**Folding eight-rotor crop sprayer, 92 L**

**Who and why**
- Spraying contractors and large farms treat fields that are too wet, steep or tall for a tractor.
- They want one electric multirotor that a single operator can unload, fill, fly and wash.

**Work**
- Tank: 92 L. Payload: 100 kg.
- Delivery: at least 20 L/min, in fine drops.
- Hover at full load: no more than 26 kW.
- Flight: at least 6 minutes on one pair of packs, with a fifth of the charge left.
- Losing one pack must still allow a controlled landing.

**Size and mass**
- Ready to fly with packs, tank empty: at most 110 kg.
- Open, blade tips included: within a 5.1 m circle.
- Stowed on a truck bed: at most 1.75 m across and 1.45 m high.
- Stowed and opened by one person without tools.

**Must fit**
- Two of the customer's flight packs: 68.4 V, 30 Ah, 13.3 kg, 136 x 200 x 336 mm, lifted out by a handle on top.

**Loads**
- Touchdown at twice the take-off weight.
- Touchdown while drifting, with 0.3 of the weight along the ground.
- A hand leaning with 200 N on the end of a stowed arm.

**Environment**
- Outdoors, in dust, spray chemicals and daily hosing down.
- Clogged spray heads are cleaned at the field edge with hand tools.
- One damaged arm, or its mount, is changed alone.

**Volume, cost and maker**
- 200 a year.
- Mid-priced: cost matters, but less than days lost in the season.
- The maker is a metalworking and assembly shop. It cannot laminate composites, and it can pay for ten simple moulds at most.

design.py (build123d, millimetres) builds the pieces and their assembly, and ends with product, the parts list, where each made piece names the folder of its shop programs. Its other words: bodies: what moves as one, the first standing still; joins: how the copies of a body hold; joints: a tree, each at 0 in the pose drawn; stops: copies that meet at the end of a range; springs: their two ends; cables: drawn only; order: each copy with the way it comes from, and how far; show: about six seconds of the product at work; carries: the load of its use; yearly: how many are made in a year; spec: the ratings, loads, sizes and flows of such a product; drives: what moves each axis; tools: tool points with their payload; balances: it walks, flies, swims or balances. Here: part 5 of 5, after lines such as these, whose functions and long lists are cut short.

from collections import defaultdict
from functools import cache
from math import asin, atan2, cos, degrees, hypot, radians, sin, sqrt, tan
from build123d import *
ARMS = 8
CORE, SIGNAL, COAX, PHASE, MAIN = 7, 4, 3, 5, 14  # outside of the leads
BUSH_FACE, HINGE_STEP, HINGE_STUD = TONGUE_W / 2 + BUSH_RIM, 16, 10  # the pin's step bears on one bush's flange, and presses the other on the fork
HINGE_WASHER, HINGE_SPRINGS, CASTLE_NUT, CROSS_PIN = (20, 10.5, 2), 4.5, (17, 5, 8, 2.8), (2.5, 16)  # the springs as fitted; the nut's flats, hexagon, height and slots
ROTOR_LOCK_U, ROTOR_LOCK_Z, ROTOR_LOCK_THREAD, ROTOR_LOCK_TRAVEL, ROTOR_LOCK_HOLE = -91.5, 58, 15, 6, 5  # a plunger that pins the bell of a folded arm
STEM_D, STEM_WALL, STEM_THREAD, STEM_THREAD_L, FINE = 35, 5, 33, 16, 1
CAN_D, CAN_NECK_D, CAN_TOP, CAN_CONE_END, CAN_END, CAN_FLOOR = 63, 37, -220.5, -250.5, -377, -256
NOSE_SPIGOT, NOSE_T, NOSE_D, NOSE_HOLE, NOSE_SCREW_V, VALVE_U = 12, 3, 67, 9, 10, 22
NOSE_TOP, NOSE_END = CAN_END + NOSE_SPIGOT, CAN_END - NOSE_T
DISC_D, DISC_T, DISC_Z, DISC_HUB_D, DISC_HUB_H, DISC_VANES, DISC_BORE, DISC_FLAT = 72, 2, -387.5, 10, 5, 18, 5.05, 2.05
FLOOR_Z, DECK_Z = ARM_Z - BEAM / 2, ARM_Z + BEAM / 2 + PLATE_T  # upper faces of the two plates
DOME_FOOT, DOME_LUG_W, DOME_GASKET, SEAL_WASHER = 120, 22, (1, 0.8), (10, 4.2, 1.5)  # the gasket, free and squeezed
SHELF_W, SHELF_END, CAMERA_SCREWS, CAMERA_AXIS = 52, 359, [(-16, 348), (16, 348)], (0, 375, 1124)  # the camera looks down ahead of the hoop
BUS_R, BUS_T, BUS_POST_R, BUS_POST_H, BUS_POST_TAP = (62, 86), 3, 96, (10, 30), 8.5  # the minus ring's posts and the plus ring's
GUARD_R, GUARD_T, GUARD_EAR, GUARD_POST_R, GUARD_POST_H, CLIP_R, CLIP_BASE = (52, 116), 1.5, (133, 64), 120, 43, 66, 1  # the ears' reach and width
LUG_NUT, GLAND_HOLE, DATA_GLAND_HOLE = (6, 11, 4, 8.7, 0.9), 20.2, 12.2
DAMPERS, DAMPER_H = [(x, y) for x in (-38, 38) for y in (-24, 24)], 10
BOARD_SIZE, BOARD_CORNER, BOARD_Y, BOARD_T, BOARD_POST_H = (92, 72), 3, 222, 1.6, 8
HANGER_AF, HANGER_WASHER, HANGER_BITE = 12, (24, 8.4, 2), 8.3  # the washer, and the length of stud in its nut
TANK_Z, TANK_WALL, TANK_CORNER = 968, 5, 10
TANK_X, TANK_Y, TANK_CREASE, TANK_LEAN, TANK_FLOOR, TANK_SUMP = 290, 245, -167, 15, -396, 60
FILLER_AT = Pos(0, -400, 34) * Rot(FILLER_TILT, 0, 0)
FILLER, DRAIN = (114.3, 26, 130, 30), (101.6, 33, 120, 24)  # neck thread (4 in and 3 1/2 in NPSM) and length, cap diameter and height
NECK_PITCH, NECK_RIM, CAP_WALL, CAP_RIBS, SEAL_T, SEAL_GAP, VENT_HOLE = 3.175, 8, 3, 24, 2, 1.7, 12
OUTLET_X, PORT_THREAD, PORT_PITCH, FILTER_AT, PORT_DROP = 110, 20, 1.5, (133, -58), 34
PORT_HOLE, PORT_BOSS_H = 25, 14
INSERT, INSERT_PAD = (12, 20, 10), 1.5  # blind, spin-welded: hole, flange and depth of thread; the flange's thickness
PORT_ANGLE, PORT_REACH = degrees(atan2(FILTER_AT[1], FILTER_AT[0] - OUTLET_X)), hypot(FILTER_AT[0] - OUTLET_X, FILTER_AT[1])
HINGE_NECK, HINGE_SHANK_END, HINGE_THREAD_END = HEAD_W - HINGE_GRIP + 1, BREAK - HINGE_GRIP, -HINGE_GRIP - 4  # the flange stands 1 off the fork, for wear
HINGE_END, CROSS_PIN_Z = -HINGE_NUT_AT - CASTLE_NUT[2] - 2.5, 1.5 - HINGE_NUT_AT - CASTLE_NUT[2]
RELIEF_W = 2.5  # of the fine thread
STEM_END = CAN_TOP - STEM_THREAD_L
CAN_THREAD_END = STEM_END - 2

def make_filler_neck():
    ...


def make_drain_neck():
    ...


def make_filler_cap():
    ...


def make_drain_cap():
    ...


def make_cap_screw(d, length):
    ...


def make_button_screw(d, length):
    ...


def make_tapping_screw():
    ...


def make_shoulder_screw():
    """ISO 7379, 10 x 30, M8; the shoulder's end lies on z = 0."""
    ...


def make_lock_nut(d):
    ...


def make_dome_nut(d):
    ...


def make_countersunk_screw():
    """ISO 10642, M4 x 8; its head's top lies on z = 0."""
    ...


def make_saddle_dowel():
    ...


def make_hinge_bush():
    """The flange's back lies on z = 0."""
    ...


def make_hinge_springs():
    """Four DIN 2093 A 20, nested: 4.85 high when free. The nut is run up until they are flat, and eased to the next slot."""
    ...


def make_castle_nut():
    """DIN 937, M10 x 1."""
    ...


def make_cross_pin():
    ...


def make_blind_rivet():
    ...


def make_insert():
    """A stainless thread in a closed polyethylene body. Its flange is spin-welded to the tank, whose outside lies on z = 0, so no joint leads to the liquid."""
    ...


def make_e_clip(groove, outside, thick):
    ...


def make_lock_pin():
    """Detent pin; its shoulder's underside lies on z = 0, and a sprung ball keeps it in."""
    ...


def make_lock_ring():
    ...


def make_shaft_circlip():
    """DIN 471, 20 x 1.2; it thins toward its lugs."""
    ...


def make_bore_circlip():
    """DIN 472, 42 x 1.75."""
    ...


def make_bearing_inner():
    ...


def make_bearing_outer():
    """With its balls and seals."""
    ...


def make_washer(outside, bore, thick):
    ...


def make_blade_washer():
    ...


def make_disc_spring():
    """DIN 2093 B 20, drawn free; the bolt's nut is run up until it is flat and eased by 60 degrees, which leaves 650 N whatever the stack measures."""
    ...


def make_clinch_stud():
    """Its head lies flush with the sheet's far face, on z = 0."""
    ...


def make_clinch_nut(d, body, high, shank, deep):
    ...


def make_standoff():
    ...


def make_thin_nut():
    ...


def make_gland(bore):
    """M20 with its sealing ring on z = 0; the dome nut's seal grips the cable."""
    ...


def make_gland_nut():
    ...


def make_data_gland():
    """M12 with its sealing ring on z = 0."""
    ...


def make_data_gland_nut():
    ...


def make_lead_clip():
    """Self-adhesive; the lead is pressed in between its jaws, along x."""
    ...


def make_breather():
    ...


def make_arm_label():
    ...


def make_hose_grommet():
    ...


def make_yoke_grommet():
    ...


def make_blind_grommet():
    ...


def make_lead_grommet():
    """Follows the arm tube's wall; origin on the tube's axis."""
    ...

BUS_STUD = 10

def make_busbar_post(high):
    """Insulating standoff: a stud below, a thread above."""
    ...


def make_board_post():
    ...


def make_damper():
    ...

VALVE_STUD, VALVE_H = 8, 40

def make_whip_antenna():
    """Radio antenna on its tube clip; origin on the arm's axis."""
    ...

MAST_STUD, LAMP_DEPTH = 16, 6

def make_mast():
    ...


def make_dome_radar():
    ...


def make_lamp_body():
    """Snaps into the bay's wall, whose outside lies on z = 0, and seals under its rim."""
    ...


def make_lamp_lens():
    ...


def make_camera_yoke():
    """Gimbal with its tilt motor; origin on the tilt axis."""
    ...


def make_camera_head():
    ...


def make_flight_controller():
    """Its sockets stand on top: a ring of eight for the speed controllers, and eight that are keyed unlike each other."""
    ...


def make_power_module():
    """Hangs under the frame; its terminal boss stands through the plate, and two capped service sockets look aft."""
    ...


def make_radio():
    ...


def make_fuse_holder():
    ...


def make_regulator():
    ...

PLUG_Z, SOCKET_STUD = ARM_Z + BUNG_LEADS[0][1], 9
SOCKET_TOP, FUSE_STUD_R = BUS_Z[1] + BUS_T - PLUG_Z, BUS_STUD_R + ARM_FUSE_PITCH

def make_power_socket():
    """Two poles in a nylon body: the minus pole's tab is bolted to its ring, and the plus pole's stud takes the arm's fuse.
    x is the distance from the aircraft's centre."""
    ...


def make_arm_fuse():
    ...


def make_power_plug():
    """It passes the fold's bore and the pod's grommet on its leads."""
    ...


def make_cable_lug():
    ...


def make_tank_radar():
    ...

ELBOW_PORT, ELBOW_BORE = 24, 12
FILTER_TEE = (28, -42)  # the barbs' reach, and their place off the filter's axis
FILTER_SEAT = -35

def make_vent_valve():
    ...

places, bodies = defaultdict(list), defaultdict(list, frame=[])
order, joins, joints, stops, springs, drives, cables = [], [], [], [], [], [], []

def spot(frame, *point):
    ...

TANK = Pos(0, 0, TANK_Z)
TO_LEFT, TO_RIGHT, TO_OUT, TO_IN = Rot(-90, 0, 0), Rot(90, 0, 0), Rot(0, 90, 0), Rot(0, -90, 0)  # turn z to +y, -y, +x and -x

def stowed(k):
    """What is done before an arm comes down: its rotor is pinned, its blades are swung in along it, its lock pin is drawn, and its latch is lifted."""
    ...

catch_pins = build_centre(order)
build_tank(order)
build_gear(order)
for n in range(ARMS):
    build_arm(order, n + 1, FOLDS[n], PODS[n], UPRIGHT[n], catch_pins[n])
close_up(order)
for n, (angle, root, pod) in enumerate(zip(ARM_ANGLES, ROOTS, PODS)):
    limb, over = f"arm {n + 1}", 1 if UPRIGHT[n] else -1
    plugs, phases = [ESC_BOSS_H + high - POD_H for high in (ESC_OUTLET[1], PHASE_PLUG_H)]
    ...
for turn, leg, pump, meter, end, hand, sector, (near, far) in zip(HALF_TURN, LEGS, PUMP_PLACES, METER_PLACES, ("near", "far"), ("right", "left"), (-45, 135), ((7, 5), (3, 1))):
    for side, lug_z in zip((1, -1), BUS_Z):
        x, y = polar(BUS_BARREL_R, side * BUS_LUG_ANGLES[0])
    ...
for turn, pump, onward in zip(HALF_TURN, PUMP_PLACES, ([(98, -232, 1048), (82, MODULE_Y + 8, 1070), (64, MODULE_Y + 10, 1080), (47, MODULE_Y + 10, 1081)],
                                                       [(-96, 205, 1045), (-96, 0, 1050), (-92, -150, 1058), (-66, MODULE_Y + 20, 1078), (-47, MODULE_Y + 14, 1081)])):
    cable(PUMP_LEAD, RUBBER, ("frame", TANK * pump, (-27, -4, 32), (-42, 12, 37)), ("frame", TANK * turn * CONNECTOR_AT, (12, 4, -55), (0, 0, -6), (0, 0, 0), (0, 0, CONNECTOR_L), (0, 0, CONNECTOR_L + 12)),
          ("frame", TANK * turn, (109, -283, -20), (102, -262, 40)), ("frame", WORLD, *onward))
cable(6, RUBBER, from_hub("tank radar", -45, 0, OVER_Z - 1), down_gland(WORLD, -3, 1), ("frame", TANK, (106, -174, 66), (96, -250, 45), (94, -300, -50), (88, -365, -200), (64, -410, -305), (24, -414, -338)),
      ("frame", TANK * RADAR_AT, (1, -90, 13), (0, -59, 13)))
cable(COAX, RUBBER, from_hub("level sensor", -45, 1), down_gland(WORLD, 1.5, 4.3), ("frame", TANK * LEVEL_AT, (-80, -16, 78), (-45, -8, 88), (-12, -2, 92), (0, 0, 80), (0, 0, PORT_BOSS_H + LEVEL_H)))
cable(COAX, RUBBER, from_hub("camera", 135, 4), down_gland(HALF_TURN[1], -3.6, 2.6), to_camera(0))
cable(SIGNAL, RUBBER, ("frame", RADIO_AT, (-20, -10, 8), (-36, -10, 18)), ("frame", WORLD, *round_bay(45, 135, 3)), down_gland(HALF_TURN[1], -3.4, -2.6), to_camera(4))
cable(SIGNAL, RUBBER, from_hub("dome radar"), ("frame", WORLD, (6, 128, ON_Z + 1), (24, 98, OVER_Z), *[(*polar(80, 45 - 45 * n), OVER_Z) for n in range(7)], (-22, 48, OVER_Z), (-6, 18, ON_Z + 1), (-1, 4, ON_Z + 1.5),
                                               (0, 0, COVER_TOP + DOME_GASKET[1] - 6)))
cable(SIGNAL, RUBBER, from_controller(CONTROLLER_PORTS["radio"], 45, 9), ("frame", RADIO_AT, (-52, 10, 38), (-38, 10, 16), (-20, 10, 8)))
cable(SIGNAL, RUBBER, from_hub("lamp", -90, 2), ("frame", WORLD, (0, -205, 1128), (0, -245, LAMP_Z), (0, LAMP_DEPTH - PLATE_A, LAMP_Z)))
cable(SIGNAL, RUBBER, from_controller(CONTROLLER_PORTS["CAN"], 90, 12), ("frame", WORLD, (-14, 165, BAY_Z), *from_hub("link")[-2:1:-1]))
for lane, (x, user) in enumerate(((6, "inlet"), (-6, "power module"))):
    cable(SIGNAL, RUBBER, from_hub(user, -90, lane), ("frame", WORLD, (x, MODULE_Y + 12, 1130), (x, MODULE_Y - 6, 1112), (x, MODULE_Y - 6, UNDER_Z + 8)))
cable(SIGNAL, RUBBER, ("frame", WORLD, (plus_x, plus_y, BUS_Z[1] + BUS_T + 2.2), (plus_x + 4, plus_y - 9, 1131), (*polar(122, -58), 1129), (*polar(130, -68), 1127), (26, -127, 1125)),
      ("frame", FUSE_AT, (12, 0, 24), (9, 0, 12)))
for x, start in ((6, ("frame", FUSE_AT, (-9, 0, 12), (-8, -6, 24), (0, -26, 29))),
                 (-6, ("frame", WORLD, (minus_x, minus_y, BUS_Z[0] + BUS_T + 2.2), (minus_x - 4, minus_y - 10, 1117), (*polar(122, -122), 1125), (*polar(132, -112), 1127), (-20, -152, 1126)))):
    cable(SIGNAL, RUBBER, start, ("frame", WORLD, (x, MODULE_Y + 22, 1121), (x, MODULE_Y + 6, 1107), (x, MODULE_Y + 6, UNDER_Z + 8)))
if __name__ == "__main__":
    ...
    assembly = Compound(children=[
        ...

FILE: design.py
        *[at * make_filler_neck() for at in places["Filler neck"]],  # Filler neck
        *[at * make_drain_neck() for at in places["Drain neck"]],  # Drain neck
        *[at * make_filler_cap() for at in places["Filler cap"]],  # Filler cap
        *[at * make_vent_valve() for at in places["Vent valve"]],  # Vent valve
        *[at * make_drain_cap() for at in places["Drain cap"]],  # Drain cap
        *[at * make_flight_controller() for at in places["Flight controller"]],  # Flight controller
        *[at * make_regulator() for at in places["Flight regulator"]],  # Flight regulator
        *[at * make_power_module() for at in places["Power module"]],  # Power module
        *[at * make_radio() for at in places["Radio"]],  # Radio
        *[at * make_dome_radar() for at in places["Dome radar"]],  # Dome radar
        *[at * make_tank_radar() for at in places["Tank radar"]],  # Tank radar
        *[at * make_mast() for at in places["Mast"]],  # Mast
        *[at * make_thin_nut() for at in places["Mast nut"]],  # Mast nut
        *[at * make_whip_antenna() for at in places["Whip antenna"]],  # Whip antenna
        *[at * make_lamp_body() for at in places["Lamp"]],  # Lamp
        *[at * make_lamp_lens() for at in places["Lamp lens"]],  # Lamp lens
        *[at * make_camera_yoke() for at in places["Camera yoke"]],  # Camera yoke
        *[at * make_camera_head() for at in places["Camera head"]],  # Camera head
        *[at * make_power_socket() for at in places["Power socket"]],  # Power socket
        *[at * make_power_plug() for at in places["Power plug"]],  # Power plug
        *[at * make_arm_fuse() for at in places["Arm fuse"]],  # Arm fuse
        *[at * make_cable_lug() for at in places["Cable lug"]],  # Cable lug
        *[at * make_fuse_holder() for at in places["Fuse holder"]],  # Fuse holder
        *[at * make_fuse_holder() for at in places["Regulator fuse"]],  # Regulator fuse
        *[at * make_gland(MAIN) for at in places["Gland"]],  # Gland
        *[at * make_gland(13) for at in places["Harness gland"]],  # Harness gland
        *[at * make_gland_nut() for at in places["Gland nut"]],  # Gland nut
        *[at * make_data_gland() for at in places["Data gland"]],  # Data gland
        *[at * make_data_gland_nut() for at in places["Data gland nut"]],  # Data gland nut
        *[at * make_lead_clip() for at in places["Lead clip"]],  # Lead clip
        *[at * make_busbar_post(GUARD_POST_H) for at in places["Guard post"]],  # Guard post
        *[at * make_breather() for at in places["Breather"]],  # Breather
        *[at * make_arm_label() for at in places["Arm label"]],  # Arm label
        *[at * make_busbar_post(BUS_POST_H[0]) for at in places["Minus post"]],  # Minus post
        *[at * make_busbar_post(BUS_POST_H[1]) for at in places["Plus post"]],  # Plus post
        *[at * make_board_post() for at in places["Board post"]],  # Board post
        *[at * make_damper() for at in places["Damper"]],  # Damper
        *[at * make_hose_grommet() for at in places["Hose grommet"]],  # Hose grommet
        *[at * make_lead_grommet() for at in places["Lead grommet"]],  # Lead grommet
        *[at * make_yoke_grommet() for at in places["Yoke grommet"]],  # Yoke grommet
        *[at * make_blind_grommet() for at in places["Blind grommet"]],  # Blind grommet

        *[at * make_insert() for at in places["Tank insert"]],  # Tank insert
        *[at * make_dome_nut(8) for at in places["Backing nut"]],  # Backing nut
        *[at * make_washer(*HANGER_WASHER) for at in places["Hanger washer"]],  # Hanger washer
        *[at * make_button_screw(8, 25) for at in places["Strap screw"]],  # Strap screw
        *[at * make_hinge_bush() for at in places["Hinge bush"]],  # Hinge bush
        *[at * make_blind_rivet() for at in places["Tube rivet"]],  # Tube rivet
        *[at * make_blade_washer() for at in places["Blade washer"]],  # Blade washer
        *[at * make_shoulder_screw() for at in places["Blade bolt"]],  # Blade bolt
        *[at * make_lock_nut(8) for at in places["Blade nut"]],  # Blade nut
        *[at * make_disc_spring() for at in places["Disc spring"]],  # Disc spring
        *[at * make_shaft_circlip() for at in places["Shaft circlip"]],  # Shaft circlip
        *[at * make_bore_circlip() for at in places["Bore circlip"]],  # Bore circlip
        *[at * make_bearing_outer() for at in places["Bearing outer ring"]],  # Bearing outer ring
        *[at * make_bearing_inner() for at in places["Bearing inner ring"]],  # Bearing inner ring
        *[at * make_washer(*HINGE_WASHER) for at in places["Hinge washer"]],  # Hinge washer
        *[at * make_hinge_springs() for at in places["Hinge springs"]],  # Hinge springs
        *[at * make_castle_nut() for at in places["Hinge nut"]],  # Hinge nut
        *[at * make_cross_pin() for at in places["Cross pin"]],  # Cross pin
        *[at * make_lock_nut(5) for at in places["Catch nut"]],  # Catch nut
        *[at * make_e_clip(5, 11, 0.7) for at in places["Latch clip"]],  # Latch clip
        *[at * make_lock_pin() for at in places["Lock pin"]],  # Lock pin
        *[at * make_lock_ring() for at in places["Lock ring"]],  # Lock ring
        *[at * make_button_screw(6, 65) for at in places["Root bolt"]],  # Root bolt
        *[at * make_lock_nut(6) for at in places["Root nut"]],  # Root nut
        *[at * make_button_screw(8, 10) for at in places["Plug screw"]],  # Plug screw
        *[at * make_button_screw(6, 16) for at in places["Rail screw"]],  # Rail screw
        *[at * make_button_screw(6, 70) for at in places["Rail bolt"]],  # Rail bolt
        *[at * make_button_screw(6, 25) for at in places["Outer hanger screw"]],  # Outer hanger screw
        *[at * make_button_screw(6, 70) for at in places["Inner hanger screw"]],  # Inner hanger screw
        *[at * make_button_screw(3, 6) for at in places["Electronics screw"]],  # Electronics screw
        *[at * make_lock_nut(3) for at in places["Damper nut"]],  # Damper nut
        *[at * make_button_screw(4, 8) for at in places["Busbar screw"]],  # Busbar screw
        *[at * make_lock_nut(4) for at in places["Post nut"]],  # Post nut
        *[at * make_button_screw(6, 10) for at in places["Lug screw"]],  # Lug screw
        *[at * make_clinch_nut(*LUG_NUT) for at in places["Lug nut"]],  # Lug nut
        *[at * make_clinch_stud() for at in places["Bus stud"]],  # Bus stud
        *[at * make_lock_nut(5) for at in places["Bus nut"]],  # Bus nut
        *[at * make_button_screw(3, 8) for at in places["Camera screw"]],  # Camera screw
        *[at * make_button_screw(4, 10) for at in places["Cover screw"]],  # Cover screw
        *[at * make_standoff() for at in places["Cover standoff"]],  # Cover standoff
        *[at * make_button_screw(4, 12) for at in places["Dome screw"]],  # Dome screw
        *[at * make_washer(*SEAL_WASHER) for at in places["Sealing washer"]],  # Sealing washer
        *[at * make_countersunk_screw() for at in places["Bridge screw"]],  # Bridge screw
        *[at * make_button_screw(5, 12) for at in places["Tank screw"]],  # Tank screw
        *[at * make_cap_screw(6, 50) for at in places["Clamp screw"]],  # Clamp screw
        *[at * make_button_screw(5, 45) for at in places["Tee bolt"]],  # Tee bolt
        *[at * make_button_screw(5, 30) for at in places["Brace bolt"]],  # Brace bolt
        *[at * make_lock_nut(5) for at in places["Gear nut"]],  # Gear nut
        *[at * make_button_screw(5, 10) for at in places["Basket screw"]],  # Basket screw
        *[at * make_cap_screw(5, 8) for at in places["Keeper screw"]],  # Keeper screw
        *[at * make_cap_screw(5, 10) for at in places["Key screw"]],  # Key screw
        *[at * make_clinch_stud() for at in places["Basket stud"]],  # Basket stud
        *[at * make_cap_screw(6, 20) for at in places["Motor bolt"]],  # Motor bolt
        *[at * make_cap_screw(6, 40) for at in places["Saddle bolt"]],  # Saddle bolt
        *[at * make_saddle_dowel() for at in places["Saddle dowel"]],  # Saddle dowel
        *[at * make_cap_screw(5, 20) for at in places["Hub screw"]],  # Hub screw
        *[at * make_tapping_screw() for at in places["Pod screw"]],  # Pod screw
        *[at * make_button_screw(6, 20) for at in places["Yoke screw"]],  # Yoke screw
        *[at * make_button_screw(6, 16) for at in places["Tray screw"]],  # Tray screw
        *[at * make_button_screw(3, 20) for at in places["Atomiser screw"]],  # Atomiser screw
        *[at * make_dome_nut(5) for at in places["Disc nut"]],  # Disc nut
        *[at * make_button_screw(3, 8) for at in places["Nose screw"]],  # Nose screw
        *[at * make_button_screw(6, 12) for at in places["Stem screw"]],  # Stem screw
    ])


def made(folder, material, finish, **more):
    return {"folder": folder, "material": material, "finish": finish, **more}


def bought(name, material, finish, grams, *threads, **more):
    return {"bought": name, "material": material, "finish": finish, "grams": grams, **({"threads": list(threads)} if threads else {}), **more}


def standard(name):
    return {"bought": name, "finish": STEEL}


def fastener(name):
    return {"bought": name + " stainless", "finish": "blackened stainless steel"}


def locked(name):
    return {**fastener(name), "bought": name + " stainless with locking patch"}


def thread(male, d, pitch, start, end, x=0, y=0):
    return {"male": male, "d": d, "pitch": pitch, "from": [x, y, start], "to": [x, y, end]}


def side_thread(male, d, pitch, frame, start, end):
    return {"male": male, "d": d, "pitch": pitch, "from": spot(frame, 0, 0, start), "to": spot(frame, 0, 0, end)}


def insulator(high, grams):
    return bought(f"insulating standoff M4 x {high}, male-female, brass inserts", "PA6-GF30", "#a02820 plastic", grams, thread(True, 4, 0.7, 0, -BUS_STUD), thread(False, 4, 0.7, high, high - BUS_POST_TAP))


AL, AL_HARD, AL_SHEET, NYLON = "aluminium 6061-T6", "aluminium 7075-T6", "aluminium 5052-H32", "PA6-GF30"
BLACK, GRAPHITE, GREY, PLASTIC, NATURAL, STEEL = "#17181a anodised aluminium", "#3c3e42 anodised aluminium", "#6c6e71 paint", "#1b1c1e plastic", "#dcdcda plastic", "stainless steel"
MOTOR = "frameless outrunner motor 138 x 25, 45 KV, 18S, 18 N m"
SPINNER = "sealed brushless atomiser motor 32 x 70 with driver, PWM input, 68 V 380 W"
CAMERA = "FPV camera on one-axis gimbal servo, 12 V 4 W, CAN, Ethernet video"
FILTER = "line strainer 50 mesh, clear bowl, M18 x 1.5"
LOCK = "detent pin 6 x 40 with ring, stainless, 17 kN double shear"
PLUNGER = "locking plunger M8 x 1, pin 4, travel 6, sprung back, held out by a quarter turn, stainless"
LAMP = "snap-in LED lamp 25 mm, 12 V 5 W, CAN, IP67, with rim seal"
LID = "ribbed tank cap, 4 in NPSM, with breather valve"
spin = lambda turns: {**{f"rotor {k}": 360 * turns for k in range(1, ARMS + 1)}, **{f"disc {k}": -720 * turns for k in range(2, ARMS + 1, 2)}}

product = {
    "name": "Folding eight-rotor crop sprayer, 92 L",
    "yearly": 200,
    "pieces": {
        "Bottom plate": made("bottom_plate", AL_HARD, BLACK),
        "Top plate": made("top_plate", AL_HARD, BLACK),
        "Bay wall": made("bay_wall", "ABS", PLASTIC),
        "Lamp wall": made("lamp_wall", "ABS", PLASTIC),
        "Cover": made("cover", "ASA", "#7a7c7f plastic"),
        "Cover gasket": made("cover_gasket", "foam", "black rubber"),
        "Wall seal": made("wall_seal", "foam", "black rubber"),
        "Radar bridge": made("radar_bridge", AL_HARD, BLACK),
        "Radar gasket": made("radar_gasket", "rubber EPDM", "black rubber"),
        "Bus guard": made("bus_guard", "PC V0", "clear"),
        "Busbar": made("busbar", "copper", "tin"),
        "Hub board": made("hub_board", "FR4", "green"),
        "Frame rail": made("frame_rail", AL_HARD, BLACK),
        "Root beam": made("root_beam", AL, GRAPHITE),
        "Beam sleeve": made("beam_sleeve", AL, "aluminium"),
        "Beam bung": made("beam_bung", "rubber EPDM", "black rubber"),
        "Antenna bung": made("antenna_bung", "rubber EPDM", "black rubber"),
        "Knuckle": made("knuckle", AL_HARD, GRAPHITE),
        "Arm socket": made("arm_socket", AL_HARD, GRAPHITE),
        "Hinge pin": made("hinge_pin", "stainless steel 420", STEEL, threads=[thread(True, HINGE_STUD, FINE, HINGE_THREAD_END, HINGE_END)]),
        "Catch pin": made("catch_pin", "stainless steel 420", STEEL),
        "Latch pin": made("latch_pin", "stainless steel 420", STEEL),
        "Latch lever": made("latch_lever", AL_HARD, BLACK),
        "Latch spring": made("latch_spring", "stainless steel 304", STEEL),
        "Arm tube": made("arm_tube", AL_HARD, BLACK),
        "Motor saddle": made("motor_saddle", AL, BLACK),
        "Saddle cap": made("saddle_cap", AL, BLACK),
        "Pod hood": made("pod_hood", NYLON, PLASTIC),
        "Pod tray": made("pod_tray", NYLON, PLASTIC),
        "Motor base": made("motor_base", AL, BLACK),
        "Bearing spacer": made("bearing_spacer", AL, "aluminium"),
        "Race spacer": made("race_spacer", "stainless steel 303", STEEL),
        "Motor bell": made("motor_bell", AL, BLACK),
        "Motor shaft": made("motor_shaft", "stainless steel 303", STEEL),
        "Rotor hub": made("rotor_hub", AL_HARD, BLACK),
        "Blade clamp": made("blade_clamp", AL_HARD, BLACK),
        "Atomiser yoke": made("atomiser_yoke", AL, BLACK),
        "Atomiser stem": made("atomiser_stem", AL, BLACK, threads=[thread(True, STEM_THREAD, FINE, CAN_TOP - RELIEF_W, STEM_END)]),
        "Atomiser housing": made("atomiser_housing", AL, BLACK, threads=[thread(False, STEM_THREAD, FINE, CAN_TOP, CAN_THREAD_END)]),
        "Atomiser nose": made("atomiser_nose", AL, BLACK),
        "Jet plate": made("jet_plate", AL, BLACK),
        "Atomiser disc": made("atomiser_disc", "acetal (POM)", PLASTIC),
        "Disc hub": made("disc_hub", "stainless steel 303", STEEL),
        "Hoop": made("hoop", AL, BLACK),
        "Hoop clamp": made("hoop_clamp", AL, BLACK),
        "Crossbar": made("crossbar", AL, BLACK),
        "Brace": made("brace", AL, BLACK),
        "Brace collar": made("brace_collar", AL, BLACK),
        "Skid": made("skid", AL, BLACK),
        "Skid sleeve": made("skid_sleeve", "rubber EPDM", "black rubber"),
        "Left tee half": made("left_tee", NYLON, PLASTIC),
        "Right tee half": made("right_tee", NYLON, PLASTIC),
        "Skid tee half": made("skid_tee", NYLON, PLASTIC),
        "Basket bar": made("basket_bar", AL, GRAPHITE),
        "U-bolt": made("u_bolt", "stainless steel 304", STEEL),
        "Basket": made("basket", AL_SHEET, GREY),
        "Basket front": made("basket_front", AL_SHEET, GREY),
        "Tank": made("tank", "HDPE", NATURAL),
        "Tank strap": made("tank_strap", AL, GRAPHITE),
        "Backing bar": made("backing_bar", "stainless steel 316", STEEL),
        "Backing gasket": made("backing_gasket", "rubber FKM", "black rubber"),
        "Filler seal": made("filler_seal", "rubber FKM", "black rubber"),
        "Drain seal": made("drain_seal", "rubber FKM", "black rubber"),
        "Outer hanger": made("outer_hanger", AL, "aluminium"),
        "Inner hanger": made("inner_hanger", AL, "aluminium"),
        "Upper blade": bought("folding propeller blade 56 x 20 CCW", "carbon-filled nylon", "#45474a plastic", 330),
        "Lower blade": bought("folding propeller blade 56 x 20 CW", "carbon-filled nylon", "#45474a plastic", 330),
        "Stator": bought(MOTOR, "electrical steel and copper", "copper", 1150),
        "Magnet ring": bought(MOTOR, "steel and neodymium", "nickel", 360),
        "Speed controller": bought("potted FOC speed controller 18S, 100 A, 150 A peak, opto PWM input, potted 10 mm2 leads, fused 8 A output, IP67", "aluminium", BLACK, 340),
        "Rotor lock": bought(PLUNGER, "stainless steel 303", "blackened stainless steel", 7, thread(True, 8, FINE, 0, -ROTOR_LOCK_THREAD)),
        "Rotor lock pin": bought(PLUNGER, "stainless steel 303", "blackened stainless steel", 5),
        "Rotor lock nut": locked("ISO4035 M8x1"),
        "Phase plug": bought("sealed keyed three-pole plug, 7 mm bullet contacts, 150 A", "PA6", "#e0b020 plastic", 34),
        "Atomiser motor": bought(SPINNER, "aluminium", "aluminium", 190, *[thread(False, 3, 0.5, 0, 6, y=s * NOSE_SCREW_V) for s in (-1, 1)]),
        "Atomiser shaft": bought(SPINNER, STEEL, STEEL, 13, thread(True, 5, 0.8, DISC_Z - NOSE_TOP, DISC_Z - NOSE_TOP - 5)),
        "Drip valve": bought("anti-drip check valve M8 x 1, 0.3 bar, with hose union", "stainless steel 316", STEEL, 16, thread(True, 8, 1, 0, -VALVE_STUD)),
        "Battery": bought("lithium flight pack 18S 68.4 V 30 Ah, 600 A for 30 s, with protection, slow 500 A fuse, thermistor, current shunt and isolated CAN", "plastic", "#949698 plastic", 13300),
        "Battery plug": bought("latching anti-spark battery plug, two poles 400 A, 650 A for 30 s, and four data contacts", "plastic", "#55575a plastic", 155),
        "Pump": bought("twin-channel brushless diaphragm pump 68 V 150 W, 12 L/min, with driver: speed by isolated CAN, stops without it; FKM seals, IP67", "plastic", "#26272a plastic", 750),
        "Pump connector": bought("sealed inline cable connector, 6 poles: two for 5 A 80 V and four for signals, IP67", "PA6", PLASTIC, 11),
        "Flow meter": bought("twin-channel flow meter 12 V, CAN, IP67", "plastic", "#c9cacc plastic", 70),
        "Level sensor": bought("ultrasonic level sensor 12 V, CAN, IP67, M20 x 1.5 with face seal", "PP", PLASTIC, 50, thread(True, PORT_THREAD, PORT_PITCH, 0, -PORT_BOSS_H - TANK_WALL)),
        "Port boss": bought("spin-weld tank boss M20 x 1.5", "HDPE", PLASTIC, 8, thread(False, PORT_THREAD, PORT_PITCH, PORT_BOSS_H, -TANK_WALL)),
        "Outlet elbow": bought("swivel elbow M20 x 1.5 to M18 x 1.5 with face seals", "PP-GF30", PLASTIC, 22, thread(True, PORT_THREAD, PORT_PITCH, -PORT_BOSS_H, TANK_WALL), side_thread(True, 18, 1.5, Pos(0, 0, -PORT_DROP) * TO_OUT, ELBOW_PORT, ELBOW_PORT + 10)),
        "Filter head": bought(FILTER, "PP-GF30", PLASTIC, 90, thread(False, 52, 2, FILTER_SEAT, FILTER_SEAT + 10), side_thread(False, 18, 1.5, Rot(0, 0, PORT_ANGLE + 180) * TO_OUT, PORT_REACH - ELBOW_PORT, PORT_REACH - ELBOW_PORT - 11)),
        "Filter bowl": bought(FILTER, "PA6", "#e4f1f1 plastic", 60, thread(True, 52, 2, 0, 9)),
        "Filler neck": bought("spin-weld tank neck, 4 in NPSM", "HDPE", "#dcdcda plastic", 70, thread(True, FILLER[0], NECK_PITCH, 0, FILLER[1])),
        "Drain neck": bought("spin-weld tank neck, 3 1/2 in NPSM", "HDPE", "#dcdcda plastic", 75, thread(True, DRAIN[0], NECK_PITCH, 0, DRAIN[1])),
        "Filler cap": bought(LID, "PP", "#4a4b4e plastic", 70, thread(False, FILLER[0], NECK_PITCH, 0, CAP_WALL - FILLER[3])),
        "Vent valve": bought(LID, "PP", "white plastic", 4),
        "Drain cap": bought("ribbed tank cap, 3 1/2 in NPSM", "PP", PLASTIC, 60, thread(False, DRAIN[0], NECK_PITCH, 0, CAP_WALL - DRAIN[3])),
        "Flight controller": bought("agricultural flight controller with GNSS, two diode-ORed 12 V inputs, 8 W, 12 PWM outputs, three CAN ports, fused radio port, IP67", "aluminium", "aluminium", 190),
        "Flight regulator": bought("potted step-down regulator 68 V to 12 V 3 A, IP67", "aluminium", GRAPHITE, 40),
        "Power module": bought("power module 68 V to 12 V 10 A, with two fused 68 V outputs, CAN, IP67, with base seal", "aluminium", "#e6e6e6 paint", 240),
        "Radio": bought("control and video radio 12 V 6 W, serial link and Ethernet, IP67", "aluminium", GRAPHITE, 60),
        "Dome radar": bought("all-round obstacle radar 12 V 12 W, CAN, IP67", "plastic", "#55575a plastic", 600),
        "Tank radar": bought("obstacle and terrain radar 12 V 3 W, CAN, IP67", "plastic", PLASTIC, 120),
        "Mast": bought("GNSS mast antenna, M8 stud, with base seal and SMA lead", "plastic", PLASTIC, 50, thread(True, 8, 1.25, 0, -MAST_STUD)),
        "Mast nut": locked("ISO4035 M8"),
        "Whip antenna": bought("2.4 GHz whip antenna with 50 mm tube clip", "plastic", PLASTIC, 35),
        "Lamp": bought(LAMP, "plastic", "#6c6e71 plastic", 20),
        "Lamp lens": bought(LAMP, "PC", "white plastic", 4),
        "Camera yoke": bought(CAMERA, "aluminium", BLACK, 45, *[thread(False, 3, 0.5, FLOOR_Z - CAMERA_AXIS[2], FLOOR_Z - CAMERA_AXIS[2] + 6, x, y - CAMERA_AXIS[1]) for x, y in CAMERA_SCREWS]),
        "Camera head": bought(CAMERA, "aluminium", BLACK, 40),
        "Power socket": bought("keyed two-pole power socket, 7 mm bullet contacts, 150 A, M5 tab and stud", "PA6", "#e0b020 plastic", 38, thread(True, 5, 0.8, SOCKET_TOP, SOCKET_TOP + SOCKET_STUD, FUSE_STUD_R)),
        "Power plug": bought("keyed two-pole power plug, 7 mm bullet contacts, 150 A", "PA6", "#e0b020 plastic", 22),
        "Arm fuse": bought("bolt-down fuse 125 A 80 V, M5, 30 mm centres", "copper", "#c04828 plastic", 5),
        "Cable lug": bought("right-angle cable lug 50 mm2, M6", "copper", "tin", 26),
        "Fuse holder": bought("sealed fuse holder with 15 A 80 V fuse", "PA6", PLASTIC, 12),
        "Regulator fuse": bought("sealed fuse holder with 2 A 80 V fuse", "PA6", PLASTIC, 12),
        "Gland": bought("cable gland M20 x 1.5 for 10 to 14 mm, IP68", "PA6", PLASTIC, 9, thread(True, 20, 1.5, 0, -11)),
        "Harness gland": bought("cable gland M20 x 1.5 with multi-hole sealing insert, IP68", "PA6", PLASTIC, 9, thread(True, 20, 1.5, 0, -11)),
        "Gland nut": bought("gland lock nut M20 x 1.5", "PA6", PLASTIC, 2, thread(False, 20, 1.5, 0, 6)),
        "Data gland": bought("cable gland M12 x 1.5 for 3.5 to 7 mm, IP68", "PA6", PLASTIC, 4, thread(True, 12, 1.5, 0, -8)),
        "Data gland nut": bought("gland lock nut M12 x 1.5", "PA6", PLASTIC, 1, thread(False, 12, 1.5, 0, 5)),
        "Lead clip": bought("self-adhesive cable clip for 4 mm, 12 x 12", "PA6", PLASTIC, 0.3),
        "Guard post": insulator(GUARD_POST_H, 6.5),
        "Breather": bought("self-adhesive membrane vent on a polyester backing, 20 mm, IP67", "PET", "white plastic", 0.2),
        "Arm label": bought("self-adhesive laminated warning label 100 x 40, 'Arm falls: hold it until it is down'", "PET", "#e0b020 plastic", 1.1),
        "Minus post": insulator(BUS_POST_H[0], 3),
        "Plus post": insulator(BUS_POST_H[1], 5),
        "Board post": bought("hexagon spacer M3 x 8, tapped through", "brass", "nickel", 1.3, thread(False, 3, 0.5, 0, BOARD_POST_H)),
        "Damper": bought("rubber buffer mount 10 x 10 M3, two studs", "rubber", "black rubber", 2, thread(True, 3, 0.5, 0, -4), thread(True, 3, 0.5, DAMPER_H, DAMPER_H + 8)),
        "Hose grommet": bought("push-in grommet with a tapered lip, 16 mm hole, 11 bore, 5 mm panel", "rubber", "black rubber", 1.4, flexible=True),
        "Lead grommet": bought("push-in grommet for a 32 mm hole in 50 mm tube, 28 bore", "rubber", "black rubber", 1.5, flexible=True),
        "Yoke grommet": bought("push-in grommet with a tapered lip, 20 mm hole, 15 bore, 7.5 mm panel", "rubber", "black rubber", 2.2, flexible=True),
        "Blind grommet": bought("push-in blind grommet, 20 mm hole, 2.5 mm panel", "rubber", "black rubber", 1.5, flexible=True),
        "Tank insert": bought("blind spin-weld boss with a moulded-in stainless 316 nut M5", "HDPE", NATURAL, 3.5, thread(False, 5, 0.8, INSERT_PAD, INSERT_PAD - INSERT[2])),
        "Backing nut": {"bought": "DIN1587 M8", "material": "stainless steel 316", "finish": STEEL},
        "Hanger washer": bought("large washer ISO 7093 M8, 24 x 2, stainless", "stainless steel 316", STEEL, 6.3),
        "Strap screw": locked("ISO7380 M8x25"),
        "Hinge bush": bought("flanged wrapped bronze bush 12 x 14 x 12, flange 20, unlined", "bronze", "bronze", 5),  # sold oversize for its reamed seat, and drawn as pressed in
        "Tube rivet": bought("blind rivet 4 x 10, stainless", STEEL, "blackened steel", 1.2, set=True),
        "Blade washer": bought("nylon thrust washer 10.2 x 36 x 1", "PA6", PLASTIC, 1.1),
        "Blade bolt": bought("shoulder screw 10 x 30, M8, ISO 7379, 12.9, zinc flake", "alloy steel 12.9", "blackened steel", 32.5, thread(True, 8, 1.25, -2.8, -13)),
        "Blade nut": fastener("ISO7040 M8"),
        "Disc spring": bought("disc spring DIN 2093 B 20, 20 x 10.2 x 0.8, stainless", "stainless spring steel 301", STEEL, 1.5, flexible=True),
        "Shaft circlip": bought("shaft circlip DIN 471 20 x 1.2, groove 19 x 1.3", "spring steel", "blackened spring steel", 1.3),
        "Bore circlip": bought("bore circlip DIN 472 42 x 1.75, groove 44.5 x 1.85", "spring steel", "blackened spring steel", 5.4),
        "Bearing outer ring": standard("BEARING 6004"),
        "Bearing inner ring": standard("BEARING 6004"),
        "Hinge washer": fastener("ISO7089 M10"),
        "Hinge springs": bought("pack of four nested disc springs DIN 2093 A 20, 20 x 10.2 x 1.1, stainless, 6 kN", "stainless spring steel 301", STEEL, 8),
        "Hinge nut": bought("low castle nut DIN 937 M10 x 1, stainless", "stainless steel 316", "blackened stainless steel", 9, thread(False, HINGE_STUD, FINE, 0, CASTLE_NUT[2])),
        "Cross pin": bought("slotted spring pin ISO 8752 2.5 x 16, stainless", "stainless spring steel 301", STEEL, 0.4, flexible=True),
        "Keeper screw": locked("ISO4762 M5x8"),
        "Catch nut": fastener("ISO7040 M5"),
        "Latch clip": standard("DIN6799 5"),
        "Lock pin": bought(LOCK, "stainless steel 304", STEEL, 12.6),
        "Lock ring": bought(LOCK, "stainless steel 304", STEEL, 1),
        "Root bolt": fastener("ISO7380 M6x65 A4-80"),
        "Root nut": fastener("ISO7040 M6"),
        "Plug screw": locked("ISO7380 M8x10 A4-80"),
        "Rail screw": locked("ISO7380 M6x16"),
        "Rail bolt": locked("ISO7380 M6x70 A4-80"),
        "Outer hanger screw": locked("ISO7380 M6x25"),
        "Inner hanger screw": locked("ISO7380 M6x70 A4-80"),
        "Electronics screw": locked("ISO7380 M3x6"),
        "Damper nut": fastener("ISO10511 M3"),
        "Busbar screw": locked("ISO7380 M4x8"),
        "Post nut": fastener("ISO10511 M4"),
        "Lug screw": locked("ISO7380 M6x10"),
        "Lug nut": standard("CLINCH M6"),
        "Bus stud": standard("STUD M5x12"),
        "Bus nut": fastener("ISO7040 M5"),
        "Camera screw": locked("ISO7380 M3x8"),
        "Cover screw": locked("ISO7380 M4x10"),
        "Cover standoff": standard("STANDOFF M4x8"),
        "Dome screw": locked("ISO7380 M4x12"),
        "Sealing washer": bought("sealing washer M4, 10 x 1.5, stainless with a bonded EPDM face", "stainless steel 304", "blackened stainless steel", 0.5),
        "Bridge screw": locked("ISO10642 M4x8"),
        "Tank screw": locked("ISO7380 M5x12"),
        "Clamp screw": locked("ISO4762 M6x50"),
        "Tee bolt": fastener("ISO7380 M5x45"),
        "Brace bolt": fastener("ISO7380 M5x30"),
        "Gear nut": fastener("ISO7040 M5"),
        "Basket screw": locked("ISO7380 M5x10"),
        "Key screw": locked("ISO4762 M5x10"),
        "Basket stud": standard("STUD M5x12"),
        "Motor bolt": locked("ISO4762 M6x20"),
        "Saddle bolt": locked("ISO4762 M6x40"),
        "Saddle dowel": standard("ISO2338 5x12"),
        "Hub screw": locked("ISO4762 M5x20"),
        "Pod screw": fastener("TAPPING 3.5x16"),
        "Yoke screw": locked("ISO7380 M6x20"),
        "Tray screw": locked("ISO7380 M6x16"),
        "Atomiser screw": locked("ISO7380 M3x20"),
        "Disc nut": locked("DIN1587 M5"),
        "Nose screw": locked("ISO7380 M3x8"),
        "Stem screw": locked("ISO7380 M6x12"),
    },
    "bodies": dict(bodies), "joins": joins, "joints": joints, "stops": stops, "springs": springs, "drives": drives, "cables": cables, "order": order,
    "balances": True,
    "tools": [{"on": "Tank-1", "at": spot(TANK, 0, 0, TANK_CREASE), "payload_kg": 100}],
    "carries": [{"on": ["Tank-1"], "newtons": 981}],
    "spec": {"size": [None, None, 1300], "grams": 71600 + 2 * 13300, "volts": 68.4, "watts": 26000,
             "loads": [{"in": "Tank-1", "bar": 0.1}, {"in": "Cover-1", "bar": 0.003},  # the vented tank's head of liquid at 2 g; the rotors' wash
                       {"on": "Rotor hub-2", "newtons": 490, "way": [0, 0, 1]}, {"joint": "arm 1", "newtons": 200}],  # a rotor's full thrust; a hand on a folded arm
             "flows": [{"of": "water", "bar": 0.1, "in": spot(TANK * FILLER_AT, 0, 0, FILLER[1] / 2), "bore": 7,
                        "out": spot(TANK * Pos(*FILTER_AT, TANK_FLOOR - PORT_DROP), FILTER_TEE[0] - 3, FILTER_TEE[1], 0)}]},
    "show": [{"move": {**spin(3), "camera": -70}, "seconds": 3, "steady": True},
             {"move": {name: way_out for k in range(1, ARMS + 1) for name, way_out in stowed(k).items() if "lock" in name}, "seconds": 0.4},
             {"move": {name: angle for k in range(1, ARMS + 1) for name, angle in stowed(k).items()}, "seconds": 1},
             {"move": {f"arm {k}": 90 for k in range(1, ARMS + 1)}, "seconds": 1.8}],
}
